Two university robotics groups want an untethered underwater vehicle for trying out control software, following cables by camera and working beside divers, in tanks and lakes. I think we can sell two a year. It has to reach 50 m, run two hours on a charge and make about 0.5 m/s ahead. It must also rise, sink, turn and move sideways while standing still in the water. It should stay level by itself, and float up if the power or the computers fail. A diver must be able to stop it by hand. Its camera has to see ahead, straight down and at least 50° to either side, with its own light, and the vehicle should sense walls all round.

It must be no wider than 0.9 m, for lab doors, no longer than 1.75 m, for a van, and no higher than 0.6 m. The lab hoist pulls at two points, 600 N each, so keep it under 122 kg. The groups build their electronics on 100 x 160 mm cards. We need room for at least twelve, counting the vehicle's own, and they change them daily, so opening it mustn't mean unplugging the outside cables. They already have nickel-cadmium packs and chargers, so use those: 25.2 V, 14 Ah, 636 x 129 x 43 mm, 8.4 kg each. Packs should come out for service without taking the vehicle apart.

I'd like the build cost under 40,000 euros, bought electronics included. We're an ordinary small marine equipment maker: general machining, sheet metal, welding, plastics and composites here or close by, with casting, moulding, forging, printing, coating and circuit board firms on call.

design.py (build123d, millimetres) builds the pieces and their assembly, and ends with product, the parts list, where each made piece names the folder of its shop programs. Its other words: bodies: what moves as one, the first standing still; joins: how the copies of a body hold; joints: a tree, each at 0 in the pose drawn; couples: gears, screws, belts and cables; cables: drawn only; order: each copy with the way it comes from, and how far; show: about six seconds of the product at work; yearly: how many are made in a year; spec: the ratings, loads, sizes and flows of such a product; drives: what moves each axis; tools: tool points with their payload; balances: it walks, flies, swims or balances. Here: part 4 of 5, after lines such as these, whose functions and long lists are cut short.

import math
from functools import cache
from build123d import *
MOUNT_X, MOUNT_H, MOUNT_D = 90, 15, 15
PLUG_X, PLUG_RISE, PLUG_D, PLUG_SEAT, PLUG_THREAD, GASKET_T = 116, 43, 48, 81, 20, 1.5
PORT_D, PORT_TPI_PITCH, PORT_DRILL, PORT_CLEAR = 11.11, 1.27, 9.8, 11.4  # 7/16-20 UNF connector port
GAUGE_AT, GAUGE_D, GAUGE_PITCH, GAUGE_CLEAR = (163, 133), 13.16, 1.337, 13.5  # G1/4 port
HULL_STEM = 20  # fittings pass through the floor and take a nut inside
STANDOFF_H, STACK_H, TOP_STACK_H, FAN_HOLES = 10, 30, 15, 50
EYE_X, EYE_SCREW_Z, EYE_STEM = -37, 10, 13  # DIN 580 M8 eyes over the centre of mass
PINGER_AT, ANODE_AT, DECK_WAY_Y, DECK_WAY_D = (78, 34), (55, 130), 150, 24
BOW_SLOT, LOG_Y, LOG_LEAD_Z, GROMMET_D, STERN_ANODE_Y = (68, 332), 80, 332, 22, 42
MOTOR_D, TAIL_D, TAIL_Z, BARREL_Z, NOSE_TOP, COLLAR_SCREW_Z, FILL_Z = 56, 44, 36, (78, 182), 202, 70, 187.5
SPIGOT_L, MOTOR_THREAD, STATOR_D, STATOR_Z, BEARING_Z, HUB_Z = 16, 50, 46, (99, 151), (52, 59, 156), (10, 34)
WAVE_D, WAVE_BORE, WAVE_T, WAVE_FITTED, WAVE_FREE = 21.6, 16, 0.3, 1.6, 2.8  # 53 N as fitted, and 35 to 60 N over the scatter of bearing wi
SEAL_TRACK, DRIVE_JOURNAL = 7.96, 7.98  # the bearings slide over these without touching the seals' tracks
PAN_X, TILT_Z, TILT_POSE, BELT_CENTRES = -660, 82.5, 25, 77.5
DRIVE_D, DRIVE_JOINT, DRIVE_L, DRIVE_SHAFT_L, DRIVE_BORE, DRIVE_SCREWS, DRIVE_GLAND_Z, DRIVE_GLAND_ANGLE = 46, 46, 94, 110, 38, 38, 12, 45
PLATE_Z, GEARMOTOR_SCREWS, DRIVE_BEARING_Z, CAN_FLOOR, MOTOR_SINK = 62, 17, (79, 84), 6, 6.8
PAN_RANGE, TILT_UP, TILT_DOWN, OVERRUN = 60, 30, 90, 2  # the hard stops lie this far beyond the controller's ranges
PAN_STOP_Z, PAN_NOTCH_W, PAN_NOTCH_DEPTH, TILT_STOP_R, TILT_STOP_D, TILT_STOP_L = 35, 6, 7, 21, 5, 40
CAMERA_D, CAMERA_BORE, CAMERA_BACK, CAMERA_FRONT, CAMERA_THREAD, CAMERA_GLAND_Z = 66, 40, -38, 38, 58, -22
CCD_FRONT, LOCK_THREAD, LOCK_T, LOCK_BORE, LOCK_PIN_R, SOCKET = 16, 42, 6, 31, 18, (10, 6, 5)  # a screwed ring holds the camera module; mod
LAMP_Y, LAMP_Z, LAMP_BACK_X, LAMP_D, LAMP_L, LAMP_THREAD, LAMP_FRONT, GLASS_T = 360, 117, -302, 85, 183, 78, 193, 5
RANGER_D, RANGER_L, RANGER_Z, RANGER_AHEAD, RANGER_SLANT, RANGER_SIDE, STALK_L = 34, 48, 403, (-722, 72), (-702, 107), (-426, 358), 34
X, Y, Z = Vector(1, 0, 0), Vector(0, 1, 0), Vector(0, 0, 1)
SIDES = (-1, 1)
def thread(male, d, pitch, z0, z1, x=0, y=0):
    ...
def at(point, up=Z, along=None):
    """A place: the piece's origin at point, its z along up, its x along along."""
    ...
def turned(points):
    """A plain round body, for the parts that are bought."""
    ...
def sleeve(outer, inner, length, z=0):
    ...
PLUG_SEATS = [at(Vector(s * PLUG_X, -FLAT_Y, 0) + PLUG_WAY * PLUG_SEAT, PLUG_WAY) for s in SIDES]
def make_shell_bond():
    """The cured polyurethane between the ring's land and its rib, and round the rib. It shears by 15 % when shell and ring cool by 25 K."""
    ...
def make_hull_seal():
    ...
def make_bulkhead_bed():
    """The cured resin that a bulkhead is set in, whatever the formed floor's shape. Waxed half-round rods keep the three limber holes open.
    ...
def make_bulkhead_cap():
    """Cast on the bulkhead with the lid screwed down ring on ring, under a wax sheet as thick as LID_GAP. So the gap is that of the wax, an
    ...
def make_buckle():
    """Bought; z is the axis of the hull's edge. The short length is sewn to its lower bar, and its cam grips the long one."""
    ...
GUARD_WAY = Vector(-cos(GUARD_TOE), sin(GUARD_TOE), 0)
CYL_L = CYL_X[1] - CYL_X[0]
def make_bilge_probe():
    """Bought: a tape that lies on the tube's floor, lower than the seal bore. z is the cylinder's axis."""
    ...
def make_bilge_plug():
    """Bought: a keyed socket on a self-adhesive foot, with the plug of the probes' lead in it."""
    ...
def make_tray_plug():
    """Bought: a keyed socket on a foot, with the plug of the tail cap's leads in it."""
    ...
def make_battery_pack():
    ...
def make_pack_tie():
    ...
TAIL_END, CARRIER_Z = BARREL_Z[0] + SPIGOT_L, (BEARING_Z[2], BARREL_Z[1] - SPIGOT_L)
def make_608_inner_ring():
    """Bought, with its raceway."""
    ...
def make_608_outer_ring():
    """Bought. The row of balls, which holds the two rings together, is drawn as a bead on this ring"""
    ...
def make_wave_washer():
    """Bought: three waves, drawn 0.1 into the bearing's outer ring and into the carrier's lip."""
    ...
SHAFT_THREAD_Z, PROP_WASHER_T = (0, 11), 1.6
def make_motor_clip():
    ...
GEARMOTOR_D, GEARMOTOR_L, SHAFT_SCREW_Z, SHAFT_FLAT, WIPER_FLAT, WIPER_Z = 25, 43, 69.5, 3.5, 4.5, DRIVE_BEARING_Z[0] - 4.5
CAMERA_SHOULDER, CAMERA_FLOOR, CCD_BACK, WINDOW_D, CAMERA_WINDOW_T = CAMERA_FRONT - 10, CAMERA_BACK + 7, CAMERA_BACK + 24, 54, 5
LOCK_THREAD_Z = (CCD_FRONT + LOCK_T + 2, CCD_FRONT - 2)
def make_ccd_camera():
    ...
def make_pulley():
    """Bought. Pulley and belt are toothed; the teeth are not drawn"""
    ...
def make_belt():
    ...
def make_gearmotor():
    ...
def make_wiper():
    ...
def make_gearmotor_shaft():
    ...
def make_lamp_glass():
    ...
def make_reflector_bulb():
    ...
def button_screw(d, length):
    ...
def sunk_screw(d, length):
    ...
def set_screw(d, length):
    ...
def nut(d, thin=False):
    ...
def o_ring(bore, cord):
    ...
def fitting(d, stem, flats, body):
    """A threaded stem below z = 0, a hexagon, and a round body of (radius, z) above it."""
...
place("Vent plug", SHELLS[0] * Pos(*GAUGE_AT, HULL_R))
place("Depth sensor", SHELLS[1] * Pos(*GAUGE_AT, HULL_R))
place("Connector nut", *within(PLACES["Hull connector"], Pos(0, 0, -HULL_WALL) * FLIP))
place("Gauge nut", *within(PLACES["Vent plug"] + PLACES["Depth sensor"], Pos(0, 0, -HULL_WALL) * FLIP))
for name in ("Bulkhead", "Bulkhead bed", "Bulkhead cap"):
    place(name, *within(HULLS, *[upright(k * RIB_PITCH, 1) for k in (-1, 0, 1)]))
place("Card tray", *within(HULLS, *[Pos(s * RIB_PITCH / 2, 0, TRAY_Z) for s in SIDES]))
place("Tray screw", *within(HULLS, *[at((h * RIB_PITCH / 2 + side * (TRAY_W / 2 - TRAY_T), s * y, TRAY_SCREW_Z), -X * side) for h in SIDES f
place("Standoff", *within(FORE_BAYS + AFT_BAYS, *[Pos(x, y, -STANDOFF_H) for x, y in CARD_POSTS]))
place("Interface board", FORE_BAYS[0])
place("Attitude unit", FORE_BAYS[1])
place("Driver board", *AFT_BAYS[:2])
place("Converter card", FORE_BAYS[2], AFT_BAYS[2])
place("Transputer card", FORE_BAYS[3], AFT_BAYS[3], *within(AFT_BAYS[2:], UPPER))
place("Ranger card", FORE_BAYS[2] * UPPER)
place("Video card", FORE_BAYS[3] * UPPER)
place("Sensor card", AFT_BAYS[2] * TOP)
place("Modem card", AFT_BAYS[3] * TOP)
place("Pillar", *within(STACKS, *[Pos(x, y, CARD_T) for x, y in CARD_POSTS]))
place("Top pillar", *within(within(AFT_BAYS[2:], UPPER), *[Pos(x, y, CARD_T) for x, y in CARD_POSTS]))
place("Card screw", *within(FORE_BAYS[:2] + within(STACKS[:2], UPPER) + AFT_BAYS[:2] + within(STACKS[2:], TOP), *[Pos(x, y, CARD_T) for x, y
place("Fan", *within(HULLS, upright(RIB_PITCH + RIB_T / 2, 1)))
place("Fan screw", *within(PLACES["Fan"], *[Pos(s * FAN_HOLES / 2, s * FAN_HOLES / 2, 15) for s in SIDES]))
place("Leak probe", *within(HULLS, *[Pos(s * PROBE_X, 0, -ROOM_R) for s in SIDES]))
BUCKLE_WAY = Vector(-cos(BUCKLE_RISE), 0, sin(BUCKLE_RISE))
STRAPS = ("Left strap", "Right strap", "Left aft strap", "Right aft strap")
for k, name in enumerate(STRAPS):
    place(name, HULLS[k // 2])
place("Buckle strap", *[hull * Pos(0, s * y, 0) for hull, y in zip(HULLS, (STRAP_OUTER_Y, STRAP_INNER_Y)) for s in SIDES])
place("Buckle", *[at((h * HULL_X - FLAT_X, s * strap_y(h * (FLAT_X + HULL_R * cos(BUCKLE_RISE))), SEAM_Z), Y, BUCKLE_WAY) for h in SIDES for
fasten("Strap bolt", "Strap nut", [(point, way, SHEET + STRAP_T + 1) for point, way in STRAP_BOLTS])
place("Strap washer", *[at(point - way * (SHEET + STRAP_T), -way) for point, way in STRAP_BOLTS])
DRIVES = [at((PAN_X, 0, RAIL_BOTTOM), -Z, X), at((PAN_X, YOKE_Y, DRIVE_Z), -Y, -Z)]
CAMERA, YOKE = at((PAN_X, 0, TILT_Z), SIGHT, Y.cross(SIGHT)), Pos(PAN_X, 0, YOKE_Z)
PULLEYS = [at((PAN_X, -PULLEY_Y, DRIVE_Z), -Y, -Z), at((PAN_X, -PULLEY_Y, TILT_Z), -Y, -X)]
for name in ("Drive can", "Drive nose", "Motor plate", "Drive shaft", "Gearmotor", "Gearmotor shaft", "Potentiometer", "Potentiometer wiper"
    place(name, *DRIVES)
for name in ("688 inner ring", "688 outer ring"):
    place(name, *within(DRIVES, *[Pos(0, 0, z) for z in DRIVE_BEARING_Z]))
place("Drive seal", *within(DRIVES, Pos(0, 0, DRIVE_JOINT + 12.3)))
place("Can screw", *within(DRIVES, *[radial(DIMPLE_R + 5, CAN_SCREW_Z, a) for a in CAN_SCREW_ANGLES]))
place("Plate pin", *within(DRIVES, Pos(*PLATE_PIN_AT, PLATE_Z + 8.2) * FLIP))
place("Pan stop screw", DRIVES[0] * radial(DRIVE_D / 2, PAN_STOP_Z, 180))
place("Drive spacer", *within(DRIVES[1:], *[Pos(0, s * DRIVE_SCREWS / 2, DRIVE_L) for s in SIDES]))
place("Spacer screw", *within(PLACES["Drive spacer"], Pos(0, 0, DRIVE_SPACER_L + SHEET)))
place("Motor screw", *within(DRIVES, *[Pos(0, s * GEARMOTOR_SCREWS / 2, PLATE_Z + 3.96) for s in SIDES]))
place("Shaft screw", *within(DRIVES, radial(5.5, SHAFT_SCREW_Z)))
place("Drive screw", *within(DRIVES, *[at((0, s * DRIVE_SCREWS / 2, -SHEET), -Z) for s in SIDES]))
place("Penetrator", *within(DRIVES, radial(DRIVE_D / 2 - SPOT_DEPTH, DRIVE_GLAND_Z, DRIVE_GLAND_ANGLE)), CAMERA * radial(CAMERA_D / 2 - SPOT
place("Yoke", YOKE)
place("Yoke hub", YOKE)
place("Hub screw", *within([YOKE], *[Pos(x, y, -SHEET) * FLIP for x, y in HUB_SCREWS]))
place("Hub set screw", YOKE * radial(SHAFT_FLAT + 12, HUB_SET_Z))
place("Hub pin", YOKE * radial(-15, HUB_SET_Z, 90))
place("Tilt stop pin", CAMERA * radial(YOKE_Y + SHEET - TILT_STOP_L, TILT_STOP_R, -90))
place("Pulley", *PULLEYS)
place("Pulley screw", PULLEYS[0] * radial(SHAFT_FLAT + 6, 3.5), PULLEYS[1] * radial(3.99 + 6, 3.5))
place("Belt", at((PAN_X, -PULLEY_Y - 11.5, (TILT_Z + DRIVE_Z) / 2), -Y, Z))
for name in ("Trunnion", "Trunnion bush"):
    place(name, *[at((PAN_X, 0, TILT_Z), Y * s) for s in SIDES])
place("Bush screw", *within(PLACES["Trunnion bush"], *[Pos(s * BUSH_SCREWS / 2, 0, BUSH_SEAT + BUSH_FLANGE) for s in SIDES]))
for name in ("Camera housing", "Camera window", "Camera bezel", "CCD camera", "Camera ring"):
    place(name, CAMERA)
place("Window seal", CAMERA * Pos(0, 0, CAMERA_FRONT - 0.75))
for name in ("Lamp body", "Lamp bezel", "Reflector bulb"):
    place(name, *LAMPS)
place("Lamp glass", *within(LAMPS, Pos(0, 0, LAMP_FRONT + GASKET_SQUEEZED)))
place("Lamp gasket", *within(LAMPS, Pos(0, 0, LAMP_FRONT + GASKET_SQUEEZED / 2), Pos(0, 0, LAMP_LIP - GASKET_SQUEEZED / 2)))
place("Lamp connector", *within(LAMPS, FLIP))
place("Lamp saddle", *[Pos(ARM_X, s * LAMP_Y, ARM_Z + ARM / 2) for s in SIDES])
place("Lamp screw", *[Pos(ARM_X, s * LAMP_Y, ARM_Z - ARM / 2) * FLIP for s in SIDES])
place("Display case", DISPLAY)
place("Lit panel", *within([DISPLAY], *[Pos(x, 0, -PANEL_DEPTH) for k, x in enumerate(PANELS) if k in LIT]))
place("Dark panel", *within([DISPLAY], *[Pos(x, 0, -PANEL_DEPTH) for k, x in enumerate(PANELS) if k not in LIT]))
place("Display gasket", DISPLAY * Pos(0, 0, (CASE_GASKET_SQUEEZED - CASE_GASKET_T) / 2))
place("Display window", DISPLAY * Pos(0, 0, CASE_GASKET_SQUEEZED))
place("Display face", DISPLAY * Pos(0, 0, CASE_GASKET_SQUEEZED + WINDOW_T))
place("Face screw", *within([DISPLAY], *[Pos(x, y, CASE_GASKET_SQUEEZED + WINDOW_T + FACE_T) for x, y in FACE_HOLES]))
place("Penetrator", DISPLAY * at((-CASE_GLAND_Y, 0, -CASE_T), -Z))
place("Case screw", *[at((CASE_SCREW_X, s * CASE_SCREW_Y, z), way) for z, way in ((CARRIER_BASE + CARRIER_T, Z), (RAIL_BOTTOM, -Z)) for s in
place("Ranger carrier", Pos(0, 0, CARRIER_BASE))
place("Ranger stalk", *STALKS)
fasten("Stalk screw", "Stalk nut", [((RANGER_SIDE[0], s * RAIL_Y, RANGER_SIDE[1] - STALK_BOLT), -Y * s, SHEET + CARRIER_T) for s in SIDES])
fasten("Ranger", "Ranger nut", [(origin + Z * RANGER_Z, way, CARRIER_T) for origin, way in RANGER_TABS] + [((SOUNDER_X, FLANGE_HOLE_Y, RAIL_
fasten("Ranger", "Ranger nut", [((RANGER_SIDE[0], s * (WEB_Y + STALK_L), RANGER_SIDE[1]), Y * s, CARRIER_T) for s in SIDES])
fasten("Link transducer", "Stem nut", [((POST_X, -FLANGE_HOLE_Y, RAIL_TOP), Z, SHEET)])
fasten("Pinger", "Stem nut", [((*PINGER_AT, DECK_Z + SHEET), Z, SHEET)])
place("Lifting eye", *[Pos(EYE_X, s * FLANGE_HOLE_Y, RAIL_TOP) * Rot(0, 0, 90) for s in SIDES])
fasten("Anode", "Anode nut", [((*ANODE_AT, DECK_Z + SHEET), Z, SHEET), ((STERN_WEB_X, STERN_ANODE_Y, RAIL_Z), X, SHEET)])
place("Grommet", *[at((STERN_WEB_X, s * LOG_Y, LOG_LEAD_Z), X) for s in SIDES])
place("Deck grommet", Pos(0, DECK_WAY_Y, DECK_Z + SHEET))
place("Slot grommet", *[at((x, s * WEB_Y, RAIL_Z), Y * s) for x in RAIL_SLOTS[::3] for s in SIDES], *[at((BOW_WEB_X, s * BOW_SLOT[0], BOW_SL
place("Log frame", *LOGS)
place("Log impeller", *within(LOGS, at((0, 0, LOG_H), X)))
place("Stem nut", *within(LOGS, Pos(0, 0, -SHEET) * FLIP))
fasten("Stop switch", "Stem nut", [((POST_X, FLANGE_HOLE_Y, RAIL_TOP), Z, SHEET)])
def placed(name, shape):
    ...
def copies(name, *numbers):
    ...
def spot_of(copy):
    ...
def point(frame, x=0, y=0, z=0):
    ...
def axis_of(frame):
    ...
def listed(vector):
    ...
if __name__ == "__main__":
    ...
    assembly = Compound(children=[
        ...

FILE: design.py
        *placed("Collar screw", button_screw(4, 10)),  # Collar screw
        *placed("Barrel screw", button_screw(3, 8)),  # Barrel screw
        *placed("Oil plug", button_screw(4, 10)),  # Oil plug
        *placed("Oil plug seal", sleeve(7, 4.1, 1)),  # Oil plug seal
        *placed("Hub screw", button_screw(4, 12)),  # Hub screw
        *placed("Face screw", button_screw(3, 12)),  # Face screw
        *placed("Grille screw", button_screw(3, 12)),  # Grille screw
        *placed("Stalk screw", button_screw(6, 16)),  # Stalk screw
        *placed("Keel screw", sunk_screw(6, 40)),  # Keel screw
        *placed("Motor screw", sunk_screw(3, 8)),  # Motor screw
        *placed("Shaft screw", set_screw(3, 4)),  # Shaft screw
        *placed("Hub set screw", set_screw(4, 12)),  # Hub set screw
        *placed("Can screw", set_screw(4, 5)),  # Can screw
        *placed("Pulley screw", set_screw(4, 6)),  # Pulley screw
        *placed("Member nut", nut(5)),  # Member nut
        *placed("Saddle nut", nut(5)),  # Saddle nut
        *placed("Stay nut", nut(5)),  # Stay nut
        *placed("Mount nut", nut(5)),  # Mount nut
        *placed("Strap nut", nut(5)),  # Strap nut
        *placed("Trim nut", nut(6)),  # Trim nut
        *placed("Arm nut", nut(6)),  # Arm nut
        *placed("Leg nut", nut(6)),  # Leg nut
        *placed("Block nut", nut(6)),  # Block nut
        *placed("Brace nut", nut(6)),  # Brace nut
        *placed("Guard nut", nut(6)),  # Guard nut
        *placed("Deck nut", nut(6)),  # Deck nut
        *placed("Propeller nut", nut(6)),  # Propeller nut
        *placed("Main lug nut", nut(6)),  # Main lug nut
        *placed("Lug nut", nut(6)),  # Lug nut
        *placed("Anode nut", nut(6)),  # Anode nut
        *placed("Stalk nut", nut(6)),  # Stalk nut
        *placed("Stem nut", nut(8)),  # Stem nut
        *placed("Ranger nut", nut(10, thin=True)),  # Ranger nut
        *placed("Strap washer", sleeve(10, 5.3, 1)),  # Strap washer
        *placed("Propeller washer", sleeve(18, 6.4, PROP_WASHER_T)),  # Propeller washer
        *placed("Drive pin", dowel(3, 20)),  # Drive pin
        *placed("Hub pin", dowel(3, 30)),  # Hub pin
        *placed("Plate pin", dowel(2, 8)),  # Plate pin
        *placed("Tilt stop pin", dowel(TILT_STOP_D, TILT_STOP_L)),  # Tilt stop pin
        *placed("Standoff", sleeve(4.2, 3, STANDOFF_H)),  # Standoff
        *placed("608 inner ring", make_608_inner_ring()),  # 608 inner ring
        *placed("608 outer ring", make_608_outer_ring()),  # 608 outer ring
        *placed("Wave washer", make_wave_washer()),  # Wave washer
        *placed("688 inner ring", sleeve(10.6, 8, 5)),  # 688 inner ring
        *placed("688 outer ring", turned([(5.5, 0), (8, 0, -0.3), (8, 5, -0.3), (5.5, 5)])),  # 688 outer ring
        *placed("Cap seal", o_ring(164, 3.53)),  # Cap seal
        *placed("Barrel seal", o_ring(48, 2)),  # Barrel seal
        *placed("Nose seal", o_ring(45, 2)),  # Nose seal
        *placed("Drive seal", o_ring(35, 2)),  # Drive seal
        *placed("Window seal", o_ring(46, 2)),  # Window seal
        *placed("Hull seal", make_hull_seal()),  # Hull seal
        *placed("Shell bond", make_shell_bond()),  # Shell bond
        *placed("Bulkhead bed", make_bulkhead_bed()),  # Bulkhead bed
        *placed("Bulkhead cap", make_bulkhead_cap()),  # Bulkhead cap
        *placed("Hull mount", turned([(0, -MOUNT_H - 8), (2.5, -MOUNT_H - 8), (2.5, -MOUNT_H), (MOUNT_D / 2, -MOUNT_H), (MOUNT_D / 2, 0), (2.5, 0), (2.5, 12), (0, 12)])),  # Hull mount
        *placed("Hull connector", make_connector(HULL_STEM)),  # Hull connector
        *placed("Connector nut", make_lock_nut(PORT_D, 17.5)),  # Connector nut
        *placed("Gauge nut", make_lock_nut(GAUGE_D, 17)),  # Gauge nut
        *placed("Cap connector", make_connector()),  # Cap connector
        *placed("Thruster connector", make_connector()),  # Thruster connector
        *placed("Lamp connector", make_connector()),  # Lamp connector
        *placed("Penetrator", make_penetrator()),  # Penetrator
        *placed("Stop switch", stemmed(8, 15, [(10, 0), (10, 16, 1), (6, 16), (6, 22), (17, 22, 1), (17, 32, 7)])),  # Stop switch
        *placed("Relief valve", fitting(PORT_D, 14, 19, [(8, 1), (8, 18, 2)])),  # Relief valve
        *placed("Cap vent", fitting(PORT_D, 14, 19, [(7, 1), (7, 8), (9, 8), (9, 16, 1)])),  # Cap vent
        *placed("Vent plug", fitting(GAUGE_D, HULL_STEM, 19, [(7, 1), (7, 9, 1)])),  # Vent plug
        *placed("Depth sensor", fitting(GAUGE_D, HULL_STEM, 19, [(9, 1), (9, 22, 1)])),  # Depth sensor
        *placed("Buckle", make_buckle()),  # Buckle
        *placed("Tube plug", make_tube_plug()),  # Tube plug
        *placed("Grommet", make_grommet(GROMMET_D)),  # Grommet
        *placed("Deck grommet", make_grommet(DECK_WAY_D)),  # Deck grommet
        *placed("Slot grommet", make_slot_grommet()),  # Slot grommet
        *placed("Lead bush", turned([(2, 0), (2.97, 0, -0.4), (2.97, 10), (3.4, 10), (3.4, 11), (2, 11)])),  # Lead bush
        *placed("Battery pack", make_battery_pack()),  # Battery pack
        *placed("Pack tie", make_pack_tie()),  # Pack tie
        *placed("Tray plug", make_tray_plug()),  # Tray plug
        *placed("Bilge probe", make_bilge_probe()),  # Bilge probe
        *placed("Bilge plug", make_bilge_plug()),  # Bilge plug
        *placed("Short pillar", make_pillar(POWER_PILLAR_H)),  # Short pillar
        *placed("Pillar", make_pillar(STACK_H)),  # Pillar
        *placed("Top pillar", make_pillar(TOP_STACK_H)),  # Top pillar
        *placed("Transputer card", make_module([*[(x, 0, 26, 76, 9) for x in (-45, -15, 15, 45)], (70, 0, 8, 50, 10)])),  # Transputer card
        *placed("Video card", make_module([(-35, 0, 40, 70, 6), (25, 15, 44, 36, 8), (25, -25, 44, 16, 5), (70, 0, 8, 50, 10)])),  # Video card
        *placed("Ranger card", make_module([*[(x, y, 18, 18, 14) for x in (-45, -15, 15, 45) for y in (-20, 20)], (70, 0, 8, 50, 10)])),  # Ranger card
        *placed("Sensor card", make_module([*[(x, y, 34, 14, 5) for x in (-40, 10) for y in (-24, 0, 24)], (70, 0, 8, 50, 10)])),  # Sensor card
        *placed("Modem card", make_module([(-40, 0, 30, 30, 14), (15, 0, 50, 60, 6), (70, 0, 8, 50, 10)])),  # Modem card
        *placed("Converter card", make_module([(-30, 0, 58, 61, 22), (35, 0, 50, 50, 16), (70, 0, 8, 50, 10)])),  # Converter card
        *placed("Attitude unit", make_module([(0, 0, 124, 92, 88), (70, 0, 8, 50, 10)])),  # Attitude unit
        *placed("Fan", make_fan()),  # Fan
        *placed("Leak probe", make_leak_probe()),  # Leak probe
        *placed("Stator", make_stator()),  # Stator
        *placed("Rotor", sleeve(25, 10, STATOR_Z[1] - STATOR_Z[0] + 4, STATOR_Z[0])),  # Rotor
        *placed("Hall ring", make_hall_ring()),  # Hall ring
        *placed("Shaft seal", turned([(SEAL_TRACK / 2, TAIL_Z + 2), (6, TAIL_Z + 4), (6.5, TAIL_Z), (8, TAIL_Z), (8, TAIL_Z + 7, -0.4), (SEAL_TRACK / 2, TAIL_Z + 7)])),  # Shaft seal
        *placed("Motor clip", make_motor_clip()),  # Motor clip
        *placed("Gearmotor", make_gearmotor()),  # Gearmotor
        *placed("Gearmotor shaft", make_gearmotor_shaft()),  # Gearmotor shaft
        *placed("Potentiometer", sleeve(23.9, 13.1, 4.5, WIPER_Z)),  # Potentiometer
        *placed("Potentiometer wiper", make_wiper()),  # Potentiometer wiper
        *placed("Drive lip seal", sleeve(14, DRIVE_JOURNAL, 4, DRIVE_L - 4)),  # Drive lip seal
        *placed("Pulley", make_pulley()),  # Pulley
        *placed("Belt", make_belt()),  # Belt
        *placed("CCD camera", make_ccd_camera()),  # CCD camera
        *placed("Lamp glass", make_lamp_glass()),  # Lamp glass
        *placed("Reflector bulb", make_reflector_bulb()),  # Reflector bulb
        *placed("Lit panel", make_panel()),  # Lit panel
        *placed("Dark panel", make_panel()),  # Dark panel
        *placed("Ranger", stemmed(10, 16, [(RANGER_D / 2 - 2, 0), (RANGER_D / 2 - 2, 14), (RANGER_D / 2, 15), (RANGER_D / 2, RANGER_L, 5)])),  # Ranger
        *placed("Link transducer", stemmed(8, 15, [(12, 0), (12, 50, 3), (5, 50), (5, 62), (13, 64, 6), (13, 90, 11)])),  # Link transducer
        *placed("Pinger", stemmed(8, 15, [(7, 0), (7, 92), (11, 95), (11, 141, 4)])),  # Pinger
        *placed("Lifting eye", make_eye_bolt()),  # Lifting eye
        *placed("Anode", stemmed(6, 13, [(20, 0), (18, 14, 4)])),  # Anode
        *placed("Log frame", make_log_frame()),  # Log frame
        *placed("Log impeller", make_log_impeller()),  # Log impeller
    ])


# ---------------------------------------------------------------- the pieces

ALLOY, SHEET_ALLOY, STAINLESS = "aluminium 6061-T6", "aluminium 5052-H32", "stainless steel 316"
GREY, WHITE, BLACK, BRIGHT = "#a2a2a2 paint", "#ececec paint", "black anodised", "aluminium"
STEEL, DARK, RUBBER = "stainless steel", "black plastic", "black rubber"
CAMERA_THREAD_Z, LAMP_THREAD_Z = (CAMERA_SHOULDER + 2, CAMERA_FRONT - 1.5), (LAMP_L + 3, LAMP_FRONT)
THREADS = {
    "Lid": [{"male": False, "d": PLUG_THREAD, "pitch": 1.5, "from": listed(seat.position), "to": listed(point(seat, z=-8))} for seat in PLUG_SEATS],
    "Lid knob": [thread(True, PLUG_THREAD, 1.5, -10, -1)],
    "Lid plug": [thread(True, PLUG_THREAD, 1.5, -10, -1)],
    "Thruster tail": [thread(True, MOTOR_THREAD, 1, TAIL_END, BARREL_Z[0] + 9)],
    "Thruster barrel": [thread(False, MOTOR_THREAD, 1, BARREL_Z[0] + 8, TAIL_END)],
    "Propeller shaft": [thread(True, 6, 1, *SHAFT_THREAD_Z)],
    "Camera housing": [thread(True, CAMERA_THREAD, 1, *CAMERA_THREAD_Z[::-1]), thread(False, LOCK_THREAD, 1, *LOCK_THREAD_Z)],
    "Camera ring": [thread(True, LOCK_THREAD, 1, CCD_FRONT, CCD_FRONT + LOCK_T)],
    "Camera bezel": [thread(False, CAMERA_THREAD, 1, CAMERA_SHOULDER + 0.5, CAMERA_FRONT - 1)],
    "Lamp body": [thread(True, LAMP_THREAD, 1.5, *LAMP_THREAD_Z[::-1])],
    "Lamp bezel": [thread(False, LAMP_THREAD, 1.5, LAMP_L + 0.5, LAMP_FRONT)],
}


def made(name, material, finish):
    return {name: {"folder": name.lower().replace(" ", "_"), "material": material, "finish": finish, **({"threads": THREADS[name]} if name in THREADS else {})}}


def stainless(size):
    return {"bought": size, "material": STAINLESS, "finish": STEEL}


def unit(name, finish, grams, *threads, **more):
    return {"bought": name, "finish": finish, "grams": grams, **({"threads": list(threads)} if threads else {}), **more}


PIECES = {
    **made("Lid", "PC", GREY),
    **made("Lower shell", "PC", GREY),
    **made("Lid ring", SHEET_ALLOY, GREY),
    **made("Shell ring", SHEET_ALLOY, GREY),
    **made("Bulkhead", ALLOY, BRIGHT),
    **made("Card tray", SHEET_ALLOY, BRIGHT),
    **made("Lid knob", "acetal (POM)", DARK),
    **made("Lid plug", "acetal (POM)", DARK),
    **made("Plug gasket", "rubber EPDM", RUBBER),
    **made("Left strap", "fabric", "black fabric"),
    **made("Right strap", "fabric", "black fabric"),
    **made("Left aft strap", "fabric", "black fabric"),
    **made("Right aft strap", "fabric", "black fabric"),
    **made("Buckle strap", "fabric", "black fabric"),
    **made("Side rail", SHEET_ALLOY, BLACK),
    **made("Cross member", SHEET_ALLOY, BLACK),
    **made("Bow beam", SHEET_ALLOY, BLACK),
    **made("Stern beam", SHEET_ALLOY, BLACK),
    **made("Corner bar", "aluminium 6061-T4", BLACK),
    **made("Corner pad", "silicone", "#f4f4f0 plastic"),
    **made("Corner saddle", ALLOY, BLACK),
    **made("Thruster deck", SHEET_ALLOY, BLACK),
    **made("Leg plate", ALLOY, BLACK),
    **made("Leg block", ALLOY, BLACK),
    **made("Lifting block", ALLOY, BLACK),
    **made("Cross beam", ALLOY, BLACK),
    **made("Beam sleeve", ALLOY, BLACK),
    **made("Lamp arm", ALLOY, BLACK),
    **made("Cradle", ALLOY, BLACK),
    **made("Cylinder clamp", ALLOY, BRIGHT),
    **made("Clamp liner", "rubber EPDM", RUBBER),
    **made("Left keel", STAINLESS, "#1c1c1c paint"),
    **made("Right keel", STAINLESS, "#1c1c1c paint"),
    **made("Trim weight", STAINLESS, "dark grey paint"),
    **made("Brace", STAINLESS, STEEL),
    **made("Bow guard", STAINLESS, STEEL),
    **made("Spacer", ALLOY, BLACK),
    **made("Battery tube", ALLOY, WHITE),
    **made("Seat ring", ALLOY, WHITE),
    **made("Nose cap", ALLOY, BLACK),
    **made("Tail cap", ALLOY, BLACK),
    **made("Tray guide", "aluminium 6063-T6", BRIGHT),
    **made("Battery tray", "acetal (POM)", "white plastic"),
    **made("Pack stop", "acetal (POM)", "white plastic"),
    **made("Tray skid", "acetal (POM)", "white plastic"),
    **made("Duct", "PA12", "#666666 plastic"),
    **made("Outlet grille", "PA12", "#666666 plastic"),
    **made("Propeller", "PA12", "#8a8a8a plastic"),
    **made("Thruster tail", ALLOY, BLACK),
    **made("Thruster barrel", ALLOY, BLACK),
    **made("Bearing carrier", ALLOY, BRIGHT),
    **made("Thruster nose", ALLOY, BRIGHT),
    **made("Propeller shaft", STAINLESS, STEEL),
    **made("Thruster stay", STAINLESS, STEEL),
    **made("Heave stay", STAINLESS, STEEL),
    **made("Sway stay", STAINLESS, STEEL),
    **made("Drive can", ALLOY, BLACK),
    **made("Drive nose", ALLOY, BLACK),
    **made("Motor plate", "phenolic laminate", "brown plastic"),
    **made("Drive shaft", STAINLESS, STEEL),
    **made("Yoke hub", ALLOY, BLACK),
    **made("Yoke", SHEET_ALLOY, BLACK),
    **made("Drive spacer", ALLOY, BLACK),
    **made("Trunnion", STAINLESS, STEEL),
    **made("Trunnion bush", "acetal (POM)", DARK),
    **made("Camera housing", ALLOY, BLACK),
    **made("Camera ring", ALLOY, BLACK),
    **made("Camera window", "acrylic", "clear"),
    **made("Camera bezel", ALLOY, BLACK),
    **made("Lamp body", ALLOY, WHITE),
    **made("Lamp bezel", ALLOY, BLACK),
    **made("Lamp gasket", "silicone", RUBBER),
    **made("Lamp saddle", ALLOY, WHITE),
    **made("Display case", ALLOY, BLACK),
    **made("Display gasket", "rubber EPDM", RUBBER),
    **made("Display window", "acrylic", "clear"),
    **made("Display face", SHEET_ALLOY, BLACK),
    **made("Ranger carrier", SHEET_ALLOY, BLACK),
    **made("Ranger stalk", SHEET_ALLOY, BLACK),
    **made("Power board", "FR4", "green plastic"),
    **made("Driver board", "FR4", "green plastic"),
    **made("Interface board", "FR4", "green plastic"),
    # Nuts of the frame lock themselves. Ranger nuts, set screws, and screws in tapped metal that are not undone between dives, take medium threadlocker
    "Trim bolt": stainless("ISO4762 M6x45"),
    "Stern trim bolt": stainless("ISO4762 M6x40"),
    "Clamp screw": stainless("ISO4762 M6x30"),
    "Block screw": stainless("ISO4762 M6x16"),
    "Arm bolt": stainless("ISO4762 M6x65"),
    "Leg bolt": stainless("ISO4762 M6x45"),
    "Block bolt": stainless("ISO4762 M6x45"),
    "Long brace screw": stainless("ISO4762 M6x30"),
    "Short brace screw": stainless("ISO4762 M6x16"),
    "Short brace bolt": stainless("ISO4762 M6x16"),
    "Long brace bolt": stainless("ISO4762 M6x30"),
    "Guard screw": stainless("ISO4762 M6x16"),
    "Guard bolt": stainless("ISO4762 M6x30"),
    "Member bolt": stainless("ISO4762 M5x16"),
    "Saddle bolt": stainless("ISO4762 M5x40"),
    "Long saddle bolt": stainless("ISO4762 M5x45"),
    "Deck bolt": stainless("ISO4762 M6x16"),
    "Main lug bolt": stainless("ISO4762 M6x45"),
    "Lug bolt": stainless("ISO4762 M6x45"),
    "Stay bolt": stainless("ISO4762 M5x16"),
    "Lid screw": stainless("ISO4762 M4x16"),
    "Tray screw": stainless("ISO4762 M4x6"),
    "Card screw": stainless("ISO4762 M3x6"),
    "Power board screw": stainless("ISO4762 M3x6"),
    "Fan screw": stainless("ISO4762 M4x20"),
    "Strap bolt": stainless("ISO4762 M5x16"),
    "Drive screw": stainless("ISO4762 M4x12"),
    "Spacer screw": stainless("ISO4762 M4x40"),
    "Pan stop screw": stainless("ISO4762 M3x4"),
    "Tray plug screw": stainless("ISO4762 M3x10"),
    "Pack stop screw": stainless("ISO4762 M5x50"),
    "Lamp screw": stainless("ISO4762 M8x45"),
    "Case screw": stainless("ISO4762 M4x12"),
    "Cap screw": stainless("ISO7380 M5x16"),
    "Nose screw": stainless("ISO7380 M5x16"),
    "Bush screw": stainless("ISO7380 M3x8"),
    "Collar screw": stainless("ISO7380 M4x10"),
    "Barrel screw": stainless("ISO7380 M3x8"),
    "Oil plug": stainless("ISO7380 M4x10"),
    "Oil plug seal": unit("bonded seal M4, 4.1 x 7 x 1, stainless ring with NBR lip", STEEL, 0.2, material="rubber NBR"),
    "Hub screw": stainless("ISO7380 M4x12"),
    "Face screw": stainless("ISO7380 M3x12"),
    "Grille screw": stainless("ISO7380 M3x12"),
    "Stalk screw": stainless("ISO7380 M6x16"),
    "Keel screw": stainless("ISO10642 M6x40"),
    "Motor screw": stainless("ISO10642 M3x8"),
    "Shaft screw": stainless("ISO4026 M3x4"),
    "Hub set screw": stainless("ISO4026 M4x12"),
    "Can screw": stainless("ISO4026 M4x5"),
    "Pulley screw": stainless("ISO4026 M4x6"),
    "Member nut": stainless("ISO7040 M5"),
    "Saddle nut": stainless("ISO7040 M5"),
    "Stay nut": stainless("ISO7040 M5"),
    "Mount nut": stainless("ISO7040 M5"),
    "Strap nut": stainless("ISO7040 M5"),
    "Trim nut": stainless("ISO7040 M6"),
    "Arm nut": stainless("ISO7040 M6"),
    "Leg nut": stainless("ISO7040 M6"),
    "Block nut": stainless("ISO7040 M6"),
    "Brace nut": stainless("ISO7040 M6"),
    "Guard nut": stainless("ISO7040 M6"),
    "Deck nut": stainless("ISO7040 M6"),
    "Propeller nut": stainless("ISO7040 M6"),
    "Main lug nut": stainless("ISO7040 M6"),
    "Lug nut": stainless("ISO7040 M6"),
    "Anode nut": stainless("ISO7040 M6"),
    "Stalk nut": stainless("ISO7040 M6"),
    "Stem nut": stainless("ISO7040 M8"),
    "Ranger nut": stainless("ISO4035 M10"),
    "Strap washer": stainless("ISO7089 M5"),
    "Propeller washer": unit("wide washer ISO 7093 M6, 6.4 x 18 x 1.6", STEEL, 2.8, material=STAINLESS),
    "Drive pin": stainless("ISO2338 3x20"),
    "Hub pin": stainless("ISO2338 3x30"),
    "Plate pin": stainless("ISO2338 2x8"),
    "Tilt stop pin": stainless("ISO2338 5x40"),
    "Standoff": stainless("STANDOFF M3x10"),  # standoffs, pillars and card screws are of one metal
    "608 inner ring": {"bought": "BEARING 608"},  # open, C3
    "608 outer ring": {"bought": "BEARING 608"},
    "Wave washer": unit(f"bearing preload wave washer for a 22 bore, {WAVE_FREE} free, 53 N at {WAVE_FITTED}", STEEL, 0.4, material="stainless spring steel 301", flexible=True),
    "688 inner ring": {"bought": "BEARING 688"},
    "688 outer ring": {"bought": "BEARING 688"},
    "Cap seal": {"bought": "ORING 164x3.53"},
    "Barrel seal": {"bought": "ORING 48x2"},
    "Nose seal": {"bought": "ORING 45x2"},
    "Drive seal": {"bought": "ORING 35x2"},
    "Window seal": {"bought": "ORING 46x2"},
    "Hull seal": unit("O-ring, NBR, 5.33 cord, 1742 long", RUBBER, 48, material="rubber NBR"),
    "Shell bond": unit("elastic polyurethane marine adhesive resin, on primed faces", GREY, 85, material="TPU"),
    "Bulkhead bed": unit("hard polyurethane bedding resin, Shore D 60, on primed faces", GREY, 5, material="resin"),
    "Bulkhead cap": unit("hard polyurethane bedding resin, Shore D 60, on primed faces", GREY, 5, material="resin"),
    "Hull mount": unit("anti-vibration mount 15 x 15 with two stainless M5 studs", DARK, 9, thread(True, 5, 0.8, -MOUNT_H, -MOUNT_H - 8), thread(True, 5, 0.8, 0, 12)),
    "Hull connector": unit("keyed underwater bulkhead connector 7/16-20 UNF with O-ring and plug, 10 A a contact", DARK, 48, thread(True, PORT_D, PORT_TPI_PITCH, 0, -HULL_STEM)),
    "Connector nut": unit("jam nut 7/16-20 UNF, brass", "brass", 8, thread(False, PORT_D, PORT_TPI_PITCH, 0, 6)),
    "Gauge nut": unit("lock nut G1/4, brass", "brass", 6, thread(False, GAUGE_D, GAUGE_PITCH, 0, 6)),
    "Cap connector": unit("keyed underwater bulkhead connector 7/16-20 UNF with O-ring and plug, 10 A a contact", DARK, 45, thread(True, PORT_D, PORT_TPI_PITCH, 0, -14)),
    "Thruster connector": unit("keyed underwater bulkhead connector 7/16-20 UNF with O-ring and plug, 10 A a contact", "#b4b4b4 plastic", 45, thread(True, PORT_D, PORT_TPI_PITCH, 0, -14)),
    "Lamp connector": unit("keyed underwater bulkhead connector 7/16-20 UNF with O-ring and plug, 10 A a contact", DARK, 45, thread(True, PORT_D, PORT_TPI_PITCH, 0, -14)),
    "Penetrator": unit("potted cable penetrator M8 with seal, stainless", STEEL, 9, thread(True, 8, 1.25, 0, -8)),
    "Stop switch": unit("potted underwater stop switch, latching mushroom head, normally closed, M8 stem, 30 V 2 A", "red plastic", 60, thread(True, 8, 1.25, 0, -15)),
    "Relief valve": unit("pressure relief valve 0.3 bar, 7/16-20 UNF with O-ring, stainless", STEEL, 35, thread(True, PORT_D, PORT_TPI_PITCH, 0, -14)),
    "Cap vent": unit("vent and vacuum test port 7/16-20 UNF with O-ring and knurled plug, stainless", STEEL, 32, thread(True, PORT_D, PORT_TPI_PITCH, 0, -14)),
    "Vent plug": unit("vacuum test port G1/4 with O-ring and plug, stainless", STEEL, 36, thread(True, GAUGE_D, GAUGE_PITCH, 0, -HULL_STEM)),
    "Depth sensor": unit("flush pressure sensor 0 to 10 bar, G1/4 with O-ring, 12 V", STEEL, 70, thread(True, GAUGE_D, GAUGE_PITCH, 0, -HULL_STEM)),
    "Buckle": unit("cam buckle clip for 25 webbing, acetal", DARK, 9),
    "Tube plug": unit("ribbed end plug for 25 square tube", DARK, 4, material="LDPE"),
    "Grommet": unit("split cable grommet for a 22 hole in 4 sheet", RUBBER, 2, material="rubber EPDM"),
    "Deck grommet": unit("split cable grommet for a 24 hole in 4 sheet", RUBBER, 2, material="rubber EPDM"),
    "Slot grommet": unit("split oval cable grommet for a 44 x 21 slot in 4 sheet", RUBBER, 4, material="rubber EPDM"),
    "Lead bush": unit("insulating cable bush 6 x 10", "white plastic", 0.2, material="PA6"),
    "Battery pack": unit("nickel-cadmium battery pack, 21 M cells, 25.2 V 14 Ah, with thermistor and 55 C thermal cut-out", "#2f5d9e plastic", 8400),
    "Pack tie": unit("cable tie 9 x 550", DARK, 7, material="PA6"),
    "Tray plug": unit("keyed latching socket and plug on a foot, 24 contacts of 9 A", "white plastic", 28),
    "Bilge probe": unit("leak probe tape 14 x 30, self-adhesive", "yellow plastic", 0.4),
    "Bilge plug": unit("keyed two-pole socket and plug on a self-adhesive foot", "white plastic", 2),
    "Short pillar": unit("hexagon pillar M3 x 10, male and female, stainless", STEEL, 2, thread(True, 3, 0.5, 0, -6), thread(False, 3, 0.5, POWER_PILLAR_H, POWER_PILLAR_H - 6.5), material=STAINLESS),
    "Pillar": unit("hexagon pillar M3 x 30, male and female, stainless", STEEL, 6, thread(True, 3, 0.5, 0, -6), thread(False, 3, 0.5, STACK_H, STACK_H - 6.5), material=STAINLESS),
    "Top pillar": unit("hexagon pillar M3 x 15, male and female, stainless", STEEL, 3, thread(True, 3, 0.5, 0, -6), thread(False, 3, 0.5, TOP_STACK_H, TOP_STACK_H - 6.5), material=STAINLESS),
    "Transputer card": unit("Eurocard with transputer modules and serial links, 5 V 8 W", "green plastic", 260),
    "Video card": unit("video digitiser Eurocard, 5 V 5 W", "green plastic", 190),
    "Ranger card": unit("eight-channel ultrasonic ranger Eurocard, 12 V 4 W", "green plastic", 230),
    "Sensor card": unit("analogue and digital I/O Eurocard with transputer link: eight 12-bit inputs, two counters, eight lines, 5 V and 12 V 3 W", "green plastic", 150),
    "Modem card": unit("ultrasonic command link modem Eurocard with serial port, 12 V 4 W", "green plastic", 210),
    "Converter card": unit("DC converter Eurocard, 18 to 36 V in, 5 V 8 A and 12 V 2 A out", "green plastic", 420),
    "Attitude unit": unit("attitude and heading reference unit on its base plate, 24 V 8 W", "#c9a227 paint", 1500),
    "Fan": unit("fan 60 x 15, 12 V 1.5 W", DARK, 45),
    "Leak probe": unit("leak probe tape 14 x 220, self-adhesive", "yellow plastic", 3),
    "Stator": unit("frameless brushless DC motor 46 x 52, 24 V 40 W, 0.3 N m at 1300 rpm", "copper", 360),
    "Rotor": unit("frameless brushless DC motor 46 x 52, 24 V 40 W, 0.3 N m at 1300 rpm", STEEL, 170),
    "Hall ring": unit("Hall sensor ring, three-channel commutation encoder, 5 V", "green plastic", 6),
    "Shaft seal": unit("spring-loaded rotary shaft seal 8 x 16 x 7, FKM, 10 bar", RUBBER, 2, material="rubber FKM"),
    "Motor clip": unit("rubber-lined P-clip 56 x 16, stainless", STEEL, 30),
    "Gearmotor": unit("geared DC motor 25 mm, 12 V 0.3 A, 200:1, 0.5 N m", STEEL, 88, *[thread(False, 3, 0.5, PLATE_Z, PLATE_Z - 6, y=s * GEARMOTOR_SCREWS / 2) for s in SIDES]),
    "Gearmotor shaft": unit("geared DC motor 25 mm, 12 V 0.3 A, 200:1, 0.5 N m", STEEL, 2),
    "Potentiometer": unit("hollow-shaft potentiometer 10 k, bore 10 with flat", "blue plastic", 3),
    "Potentiometer wiper": unit("hollow-shaft potentiometer 10 k, bore 10 with flat", "white plastic", 1),
    "Drive lip seal": unit("pressure-rated rotary shaft seal 8 x 14 x 4, FKM, 10 bar", RUBBER, 1, material="rubber FKM"),
    "Pulley": unit("timing pulley T2.5, 30 teeth, bore 8, anodised aluminium", BLACK, 16, {"male": False, "d": 4, "pitch": 0.7, "from": [10, 0, 3.5], "to": [4, 0, 3.5]}),
    "Belt": unit("timing belt T2.5 x 230, 6 wide", RUBBER, 3, material="TPU"),
    "CCD camera": unit("colour CCD camera module with lens and keyed plug, 12 V 3 W", DARK, 95),
    "Lamp glass": unit("borosilicate glass dome 60 with flange 75", "clear", 75, material="glass"),
    "Reflector bulb": unit("halogen reflector bulb PAR20, 24 V 50 W, with its ceramic holder", "white", 130, material="glass"),
    "Lit panel": unit("luminous panel 39 x 33 with inverter and keyed plug, 12 V 0.3 W", "#c8c8c8 plastic", 9),
    "Dark panel": unit("luminous panel 39 x 33 with inverter and keyed plug, 12 V 0.3 W", "#262626 plastic", 9),
    "Ranger": unit("potted ultrasonic ranging transducer 200 kHz, M10 stem", "#d2d2d2 plastic", 95, thread(True, 10, 1.5, 0, -16)),
    "Link transducer": unit("ultrasonic command link transducer, M8 stem", STEEL, 190, thread(True, 8, 1.25, 0, -15)),
    "Pinger": unit("acoustic locating pinger on its mast, M8 stem", "#c4c4c4 plastic", 110, thread(True, 8, 1.25, 0, -15)),
    "Lifting eye": unit("eye bolt DIN 580 M8, stainless, blackened", "blackened steel", 55, thread(True, 8, 1.25, 0, -EYE_STEM)),
    "Anode": unit("zinc anode 40 with M6 stud", "zinc", 120, thread(True, 6, 1, 0, -13)),
    "Log frame": unit("propeller log with Hall pick-up, M8 stem", DARK, 38, thread(True, 8, 1.25, 0, -15)),
    "Log impeller": unit("propeller log with Hall pick-up, M8 stem", "white plastic", 2),
}

# ---------------------------------------------------------------- what moves, and what is joined

def share(name, k, of):
    """The copies that belong to the k-th of several alike units."""
    each = len(PLACES[name]) // of
    return copies(name, *range(k * each + 1, (k + 1) * each + 1))


def shares(names, k, of):
    return [copy for name in names for copy in share(name, k, of)]


def pairs(one, other, how):
    """Joins each copy of one to the copy of other that belongs to the same unit."""
    return [[copy, host, how] for k, host in enumerate(copies(other)) for copy in share(one, k, len(PLACES[other]))]


PROPELLERS = ("port propeller", "starboard propeller", "heave propeller", "sway propeller")
SPINNING = ("Propeller shaft", "Rotor", "608 inner ring", "Propeller", "Drive pin", "Propeller washer", "Propeller nut")
DRIVE_OUTPUT = ("Drive shaft", "Gearmotor shaft", "Shaft screw", "688 inner ring", "Potentiometer wiper")
DRIVE_CASE = ("Drive can", "Drive nose", "Drive seal", "Motor plate", "Motor screw", "Gearmotor", "Potentiometer", "688 outer ring", "Drive lip seal", "Drive screw", "Can screw", "Plate pin")
BODIES = {
    "frame": ["Left keel-1"],
    **{name: shares(SPINNING, k, 4) for k, name in enumerate(PROPELLERS)},
    "yoke": shares(DRIVE_OUTPUT, 0, 2) + shares(DRIVE_CASE, 1, 2) + shares(("Yoke", "Yoke hub", "Hub screw", "Hub set screw", "Hub pin", "Drive spacer", "Spacer screw", "Trunnion bush", "Bush screw", "Belt"), 0, 1) + ["Penetrator-2"],
    "tilt shaft": shares(DRIVE_OUTPUT, 1, 2) + ["Pulley-1", "Pulley screw-1"],
    "camera": shares(("Camera housing", "Camera window", "Camera bezel", "CCD camera", "Camera ring", "Window seal", "Trunnion", "Tilt stop pin"), 0, 1) + ["Penetrator-3", "Pulley-2", "Pulley screw-2"],
    "surge log": ["Log impeller-1"],
    "sway log": ["Log impeller-2"],
}
# The 688 bearings' outer rings are pressed with retaining compound as well
JOINS = [
    *[[bond, host, "glue"] for hosts in (("Lid", "Lower shell"), ("Lid ring", "Shell ring")) for bond, host in zip(copies("Shell bond"), copies(hosts[0]) + copies(hosts[1]))],
    *pairs("Seat ring", "Battery tube", "glue"), *pairs("Bilge probe", "Battery tube", "glue"), *pairs("Bilge plug", "Tail cap", "glue"), *pairs("Leak probe", "Lower shell", "glue"),
    *pairs("Bulkhead bed", "Lower shell", "glue"), *pairs("Bulkhead bed", "Bulkhead", "glue"), *pairs("Bulkhead cap", "Bulkhead", "glue"),
    *pairs("Tube plug", "Cross beam", "press"), *pairs("Lead bush", "Bearing carrier", "glue"), *pairs("Standoff", "Card tray", "press"), *pairs("Corner pad", "Corner bar", "glue"), *pairs("Tray guide", "Battery tube", "glue"),
    *pairs("Buckle", "Buckle strap", "sew"), *[[buckle, f"{name}-1", "clamp"] for buckle, name in zip(copies("Buckle"), STRAPS)],
    *[[tie, pack, "tie"] for tie in copies("Pack tie") for pack in (*copies("Battery pack"), "Battery tray-1")],
    *[[liner, seat, "glue"] for liner, seat in zip(copies("Clamp liner"), copies("Cradle") + copies("Cylinder clamp"))],
    *pairs("Stator", "Thruster barrel", "press"), *pairs("Hall ring", "Thruster barrel", "glue"), *pairs("Rotor", "Propeller shaft", "glue"), *pairs("Shaft seal", "Thruster tail", "press"),
    *pairs("608 inner ring", "Propeller shaft", "press"), *pairs("Drive pin", "Propeller shaft", "press"),
    *[[ring, f"Thruster tail-{k + 1}", "glue"] for k in range(4) for ring in share("608 outer ring", k, 4)[:2]],
    *pairs("Motor clip", "Thruster barrel", "clamp"),
    *pairs("688 outer ring", "Drive nose", "press"), *pairs("688 inner ring", "Drive shaft", "glue"), *pairs("Drive lip seal", "Drive nose", "press"),
    *pairs("Potentiometer", "Drive nose", "glue"), *pairs("Potentiometer wiper", "Drive shaft", "press"),
    *pairs("Plate pin", "Drive nose", "press"), *pairs("Hub pin", "Yoke hub", "press"),
    *pairs("Trunnion", "Camera housing", "press"), *pairs("Tilt stop pin", "Camera housing", "press"),
]


def hinge(name, on, moves, frame, **more):
    return {"name": name, "type": "hinge", "on": on, "moves": moves, "at": listed(frame.position), "axis": listed(axis_of(frame)), **more}


# The controller keeps the ranges of pan and tilt by the potentiometers; their hard stops lie just beyond
JOINTS = [
    *[hinge(name, "frame", name, frame * Pos(0, 0, BEARING_Z[1])) for name, frame in zip(PROPELLERS, THRUSTERS)],
    hinge("pan", "frame", "yoke", YOKE, range=[-PAN_RANGE, PAN_RANGE]),
    hinge("tilt", "yoke", "camera", at((PAN_X, 0, TILT_Z), -Y), range=[-TILT_UP - TILT_POSE, TILT_DOWN - TILT_POSE]),
    hinge("tilt shaft", "yoke", "tilt shaft", PULLEYS[0]),
    *[hinge(name, "frame", name, frame, holds_by="load") for name, frame in zip(("surge log", "sway log"), PLACES["Log impeller"])],
]


# ---------------------------------------------------------------- order of assembly

def put(*names, way=None, travel=30):
    """Steps that bring the copies in, each along its own z unless a way is given."""
    steps = {}
    for name in names:
        for copy in copies(name) if name in PLACES else [name]:
            steps.setdefault((name if name in PLACES else copy.rpartition("-")[0], tuple(listed(way or axis_of(spot_of(copy))))), []).append(copy)
    return [{"put": group, "from": list(direction), "travel": travel} for (name, direction), group in steps.items()]


def each(*names, way=None, travel=30):
    """As put, for copies that touch each other."""
    return [step for name in names for copy in (copies(name) if name in PLACES else [name]) for step in put(copy, way=way, travel=travel)]


def wound(*names, how="wound"):
    return [{"put": [copy], "in_place": how} for name in names for copy in (copies(name) if name in PLACES else [name])]


def from_below(*names):
    """Small parts that are brought in from the side, under a hull, and then up to their bolt."""
    spots = [(copy, spot_of(copy)) for name in names for copy in copies(name)]
    return [{"put": [copy], "path": [listed(axis_of(spot) * 12), listed(axis_of(spot) * 13 - Z * 20), [0, 0, -25], [0, math.copysign(420, spot.position.Y), 0]]} for copy, spot in spots]


def together(group, way, travel):
    return [{"put": list(group), "from": listed(way), "travel": travel}]


def aside(name, first, *steps):
    return [{"group": name, "steps": [{"put": [first]}, *[step for some in steps for step in some]]}]


def thruster_steps(k):
    """The stator is shrunk into the bare barrel. All three bearings are pressed onto the shaft by their inner rings, the third with the shaft's tip on an anvil;
    their outer rings slide, so no fitting force passes the balls. Grease keeps the wave washer in its carrier. The shaft seal comes last, over a fitting sleeve."""
    mine, out = lambda *names: shares(names, k, 4), axis_of(THRUSTERS[k])
    bearings, unit_of = list(zip(mine("608 inner ring"), mine("608 outer ring"))), lambda name: [f"@{name} {k + 1}"]
    return [
        *aside(f"barrel {k + 1}", *mine("Thruster barrel"), put(*mine("Stator", "Hall ring"), travel=100)),
        *aside(f"shaft {k + 1}", *mine("Propeller shaft"), together(bearings[1], -out, 80), together(bearings[0], -out, 80)),
        *aside(f"carrier {k + 1}", *mine("Bearing carrier"), put(*mine("Wave washer"), way=-out), put(*mine("Lead bush"))),
        *aside(f"nose {k + 1}", *mine("Thruster nose"), put(*mine("Nose seal"), way=-out), put(*mine("Thruster connector"))),
        *aside(f"thruster {k + 1}", *mine("Thruster tail"), put(*mine("Barrel seal")), together(unit_of("shaft"), out, 110), put(*mine("Rotor"), travel=80), together(unit_of("barrel"), out, 100),
               together(bearings[2], out, 40), together(unit_of("carrier"), out, 40), put(*mine("Shaft seal"), way=-out, travel=50), put(*mine("Motor clip"), way=out, travel=50), together(unit_of("nose"), out, 40),
               put(*mine("Barrel screw", "Oil plug seal", "Oil plug", "Drive pin")), put(*mine("Duct", "Propeller"), way=-out, travel=90), put(*mine("Collar screw", "Propeller washer", "Propeller nut")),
               put(*mine("Outlet grille"), way=-out), put(*mine("Grille screw"))),
    ]


def drive_steps(k):
    mine, out = lambda *names: shares(names, k, 2), axis_of(DRIVES[k])
    bearings = list(zip(mine("688 inner ring"), mine("688 outer ring")))
    return [
        *aside(f"motor {k + 1}", *mine("Motor plate"), together(mine("Gearmotor", "Gearmotor shaft"), -out, 30), put(*mine("Motor screw", "Drive shaft", "Shaft screw"))),
        *aside(f"can {k + 1}", *mine("Drive can"), put(*mine("Drive seal"), f"Penetrator-{k + 1}", *copies("Pan stop screw")[k:])),
        *aside(f"drive {k + 1}", *mine("Drive nose"), put(*mine("Plate pin")), together(bearings[1], -out, 60), together(bearings[0], -out, 60),
               together(mine("Potentiometer", "Potentiometer wiper"), -out, 50), together([f"@motor {k + 1}"], -out, 80), together([f"@can {k + 1}"], -out, 70), put(*mine("Can screw", "Drive lip seal"))),
    ]


def hull_steps(k, lower, upper):
    """Each shell is weighted down on its ring's land while the bond cures. The rack is set in its beds; then the lid, with its wax sheet, is screwed down on the fresh caps
    without the O-ring, and lifted off again for the cards."""
    mine, tray_screws = lambda *names: shares(names, k, 2), share("Tray screw", k, 2)
    ribs, trays, posts = mine("Bulkhead"), mine("Card tray"), mine("Standoff")
    return [
        *[step for n in (0, 1) for step in aside(f"tray {2 * k + n + 1}", trays[n], put(*posts[8 * n:8 * n + 8], way=-Z))],
        *aside(f"rack {k + 1}", ribs[0], together([f"@tray {2 * k + 1}"], X, 20), put(*tray_screws[:2], travel=12), put(ribs[1]), put(*tray_screws[2:4], travel=12),
               together([f"@tray {2 * k + 2}"], X, 20), put(*tray_screws[4:6], travel=12), put(ribs[2]), put(*tray_screws[6:], travel=12), put(*mine("Fan", "Fan screw"))),
        *aside(f"lid {k + 1}", *mine("Lid"), wound(f"Shell bond-{k + 1}", how="poured"), put(*mine("Lid ring"), way=-Z), put(*mine("Plug gasket"), ("Lid knob", "Lid plug")[k])),
        *aside(f"hull {k + 1}", *mine("Lower shell"), wound(f"Shell bond-{k + 3}", how="poured"), put(*mine("Shell ring", "Hull mount", "Hull connector"), ("Vent plug", "Depth sensor")[k]), put(*mine("Connector nut", "Gauge nut", "Leak probe"), travel=100),
               wound(*mine("Bulkhead bed"), how="poured"), together([f"@rack {k + 1}"], Z, 100), wound(*mine("Bulkhead cap"), how="poured"),
               put(*lower, *mine("Pillar"), travel=130), put(*upper, *mine("Card screw"), travel=130), put(*mine("Hull seal"), travel=90)),
    ]


def lamp_steps(k):
    mine = lambda *names: shares(names, k, 2)
    gaskets = mine("Lamp gasket")
    return aside(f"lamp {k + 1}", *mine("Lamp body"), put(*mine("Lamp connector", "Reflector bulb"), travel=110), each(gaskets[0], *mine("Lamp glass"), gaskets[1], *mine("Lamp bezel"), travel=60))


def corner_steps(k):
    bar, outward = f"Corner bar-{k + 1}", point(CORNERS[k], 1, 1) - CORNERS[k].position
    return [*aside(f"corner {k + 1}", bar, [{"put": [f"Corner pad-{k + 1}"], "along": bar}]), *together([f"@corner {k + 1}"], outward.normalized(), 120)]


ORDER = [
    # Keel and cradles
    {"put": ["Left keel-1"]}, *put("Cradle", way=Z), *put("Right keel", way=-Z), *put("Keel screw", travel=50),
    *put(*copies("Clamp liner", 1, 2), way=Z, travel=120),
    # Battery cylinder
    *aside("tray", "Battery tray-1", put("Tray skid", way=-Z), put("Pack stop", way=Z), put("Pack stop screw", travel=55), put("Battery pack", travel=70), wound("Pack tie", how="tied"),
           put("Short pillar", "Power board", "Power board screw", "Tray plug", "Tray plug screw")),
    *aside("nose cap", "Nose cap-1", put(*copies("Cap seal", 1, 2), way=X, travel=40)),
    *aside("tail cap", "Tail cap-1", put(*copies("Cap seal", 3, 4), way=-X, travel=40), put("Cap connector", "Cap vent", "Relief valve"), put("Bilge plug", travel=50)),
    *aside("cylinder", "Battery tube-1", put("Tray guide", travel=CYL_L), put("Bilge probe-1", way=-X, travel=70), put("Bilge probe-2", travel=70), put("Seat ring", travel=40), together(["@nose cap"], -X, 60), put("Nose screw"),
           together(["@tray"], X, CYL_L + 60), together(["@tail cap"], X, 60), put("Cap screw")),
    *together(["@cylinder"], Z, 150), *put(*copies("Clamp liner", 3, 4), "Cylinder clamp", way=Z, travel=120), *put("Clamp screw", travel=40),
    # Legs and upper frame
    *[step for k, s in enumerate(SIDES) for step in put(*copies("Leg plate")[k::2], way=Y * s, travel=120)], *put("Lamp arm", way=X, travel=40),
    *[step for k in (0, 1) for step in (*aside(f"beam {k + 1}", f"Cross beam-{k + 1}", put(*shares(("Beam sleeve", "Tube plug"), k, 2))), *together([f"@beam {k + 1}"], Z, 130))],
    *put("Leg bolt", "Arm bolt", travel=80), *put("Leg nut", "Arm nut", travel=15), *put("Side rail", way=Z, travel=110),
    *[step for copy, (x, s) in zip(copies("Leg block"), LEGS) for step in put(copy, way=Y * s, travel=90)], *[step for copy, s in zip(copies("Lifting block"), SIDES) for step in put(copy, way=Y * s)],
    *put("Block screw", "Block bolt", travel=55), *put("Block nut", travel=15),
    *put(*copies("Cross member", 2, 3), way=Z, travel=100), *put(*copies("Member bolt")[4:], *copies("Member nut")[4:]),
    *[step for k in range(4) for step in corner_steps(k)],
    *[step for copy, (spot, way) in zip(copies("Corner saddle")[:4], SADDLES) for step in put(copy, way=way, travel=40)],
    *put(*copies("Saddle bolt")[:6], "Long saddle bolt", *copies("Saddle nut")[:12], travel=50), *put("Bow beam", way=-Z, travel=90), *put("Stern beam", way=-X, travel=40),
    *[step for copy, (spot, way) in zip(copies("Corner saddle")[4:], SADDLES[4:]) for step in put(copy, way=way, travel=60)],
    *put(*copies("Saddle bolt")[6:], *copies("Saddle nut")[12:], travel=50),
    # Thrusters
    *[step for k in range(4) for step in thruster_steps(k)],
    *aside("deck", "Thruster deck-1", together(["@thruster 3"], Z, 60), put("Heave stay", way=X), together(["@thruster 4"], -Y, 250), put("Lug bolt", travel=50), put("Lug nut", travel=20),
           put("Sway stay", way=Y, travel=100), put(*copies("Stay bolt", 3, 4), *copies("Stay nut", 3, 4), travel=18), put("Deck grommet", "Pinger", "Stem nut-2", "Anode-1", "Anode nut-1")),
    *together(["@deck"], Z, 230), *put(*copies("Deck bolt", 3, 4), *copies("Deck nut", 3, 4), travel=18),
    *put("Cross member-1", way=Z, travel=100), *put(*copies("Member bolt")[:4], *copies("Member nut")[:4]), *put(*copies("Deck bolt", 1, 2), *copies("Deck nut", 1, 2), "Stay bolt-7", "Stay nut-7", travel=18),
    *[step for k, s in enumerate(SIDES) for step in together([f"@thruster {k + 1}"], Y * s, 80)],
    *put("Main lug bolt", travel=55), *put("Main lug nut", travel=15), *each("Thruster stay", way=-X, travel=70), *put(*copies("Stay bolt", 1, 2, 5, 6), *copies("Stay nut", 1, 2, 5, 6), travel=18),
    # Braces
    *[step for k, s in enumerate(SIDES) for step in (
        {"put": [f"Brace-{2 * k + 1}"], "path": [[0, 6 * s, 0], [0, 0, -350]]}, *put(f"Short brace screw-{k + 1}"), *put(f"Spacer-{2 * k + 1}", way=Z, travel=80), *put(f"Long brace bolt-{k + 1}", f"Brace nut-{2 * k + 1}", travel=35),
        *put(f"Spacer-{2 * k + 2}"), *put(f"Brace-{2 * k + 2}", way=-Z, travel=350), *put(f"Long brace screw-{k + 1}", f"Short brace bolt-{k + 1}", f"Brace nut-{2 * k + 2}", travel=35))],
    # Fittings of the frame
    *[step for k, s in enumerate(SIDES) for step in (
        *aside(f"side ranger {k + 1}", f"Ranger stalk-{k + 1}", put(f"Ranger-{k + 7}", f"Ranger nut-{k + 7}")), *together([f"@side ranger {k + 1}"], Y * s, 50))],
    *put("Grommet", "Slot grommet", "Stalk screw", "Stalk nut", *copies("Ranger", 5, 6), "Link transducer", "Stop switch", "Lifting eye", "Anode-2", "Anode nut-2"),
    *put(*copies("Ranger nut", 5, 6), travel=14),
    *[step for k in (1, 2) for step in together([f"Log frame-{k}", f"Log impeller-{k}"], -Z, 30)], *each(*copies("Stem nut", 1, 3, 4, 5), travel=15),
    *put(*copies("Spacer", 5, 6)), *[step for k, s in enumerate(SIDES) for step in put(f"Bow guard-{k + 1}", way=Vector(GUARD_WAY.X, s * GUARD_WAY.Y, 0), travel=320)],
    *put("Guard screw", "Guard bolt", "Guard nut", travel=35),
    # Hulls
    *hull_steps(0, ["Interface board", "Attitude unit", "Converter card-1", "Transputer card-1"], ["Ranger card", "Video card"]),
    *hull_steps(1, ["Driver board", "Converter card-2", "Transputer card-2"], [*copies("Transputer card", 3, 4), "Top pillar", "Sensor card", "Modem card"]),
    *together(["@hull 1"], Z, 120), *together(["@hull 2"], Z, 120), *put(*copies("Mount nut")[::2], travel=15), *put(*copies("Mount nut")[1::2], travel=15),
    *together(["@lid 1"], Z, 110), *together(["@lid 2"], Z, 110), *put("Lid screw"),
    *wound("Buckle strap", how="threaded"), *put("Buckle", way=BUCKLE_WAY), *wound(*STRAPS, how="threaded"), *put("Strap bolt", travel=20), *from_below("Strap washer", "Strap nut"),
    *drive_steps(0), *drive_steps(1),
    # In camera and display the penetrator goes in first, while its lead turns freely; the lead's crimped contacts pass the M8 port, and then go into their plugs
    *aside("camera", "Camera housing-1", put("Penetrator-3"), put("CCD camera", "Camera ring", "Window seal", "Camera window", "Camera bezel", travel=70), put("Trunnion", "Pulley-2", "Pulley screw-2", "Tilt stop pin")),
    *aside("tilt drive", "Pulley-1", together(["@drive 2"], Y, 30), put("Pulley screw-1")),
    *aside("head", "Yoke-1", put("Yoke hub", "Hub screw"), together(["@tilt drive"], -X, 70), put(*copies("Drive screw", 3, 4)),
           together(["@camera"], -Z, 90), wound("Belt"), put("Trunnion bush", "Bush screw"), *[put(copy, way=X * s) for copy, s in zip(copies("Drive spacer"), SIDES)], put("Spacer screw", travel=45),
           together(["@drive 1"], Z, 90), put("Hub pin", travel=40), put("Hub set screw")),
    *together(["@head"], -X, 150), *put(*copies("Drive screw", 1, 2), travel=90),
    # Display and lamps
    *aside("display", "Display case-1", put("Penetrator-4", "Lit panel", "Dark panel", "Display gasket", "Display window", "Display face", "Face screw", "Ranger carrier", *copies("Case screw", 1, 2)),
           put(*copies("Ranger", 1, 2, 3, 4)), put(*copies("Ranger nut", 1, 2, 3, 4), travel=14)),
    *together(["@display"], Z, 120), *put(*copies("Case screw", 3, 4)),
    *lamp_steps(0), *lamp_steps(1), *put("Lamp saddle"), *together(["@lamp 1"], Z, 30), *together(["@lamp 2"], Z, 30), *put("Lamp screw", travel=50),
    # Trim, found in the test tank
    *put(*copies("Trim weight")[:2], way=-Z), *each(*copies("Trim weight")[2:]), *put("Trim bolt", travel=80), *put(*copies("Trim nut")[:4], travel=15),
    *put(*copies("Trim nut")[4:], way=X), *put("Stern trim bolt", travel=55),
]
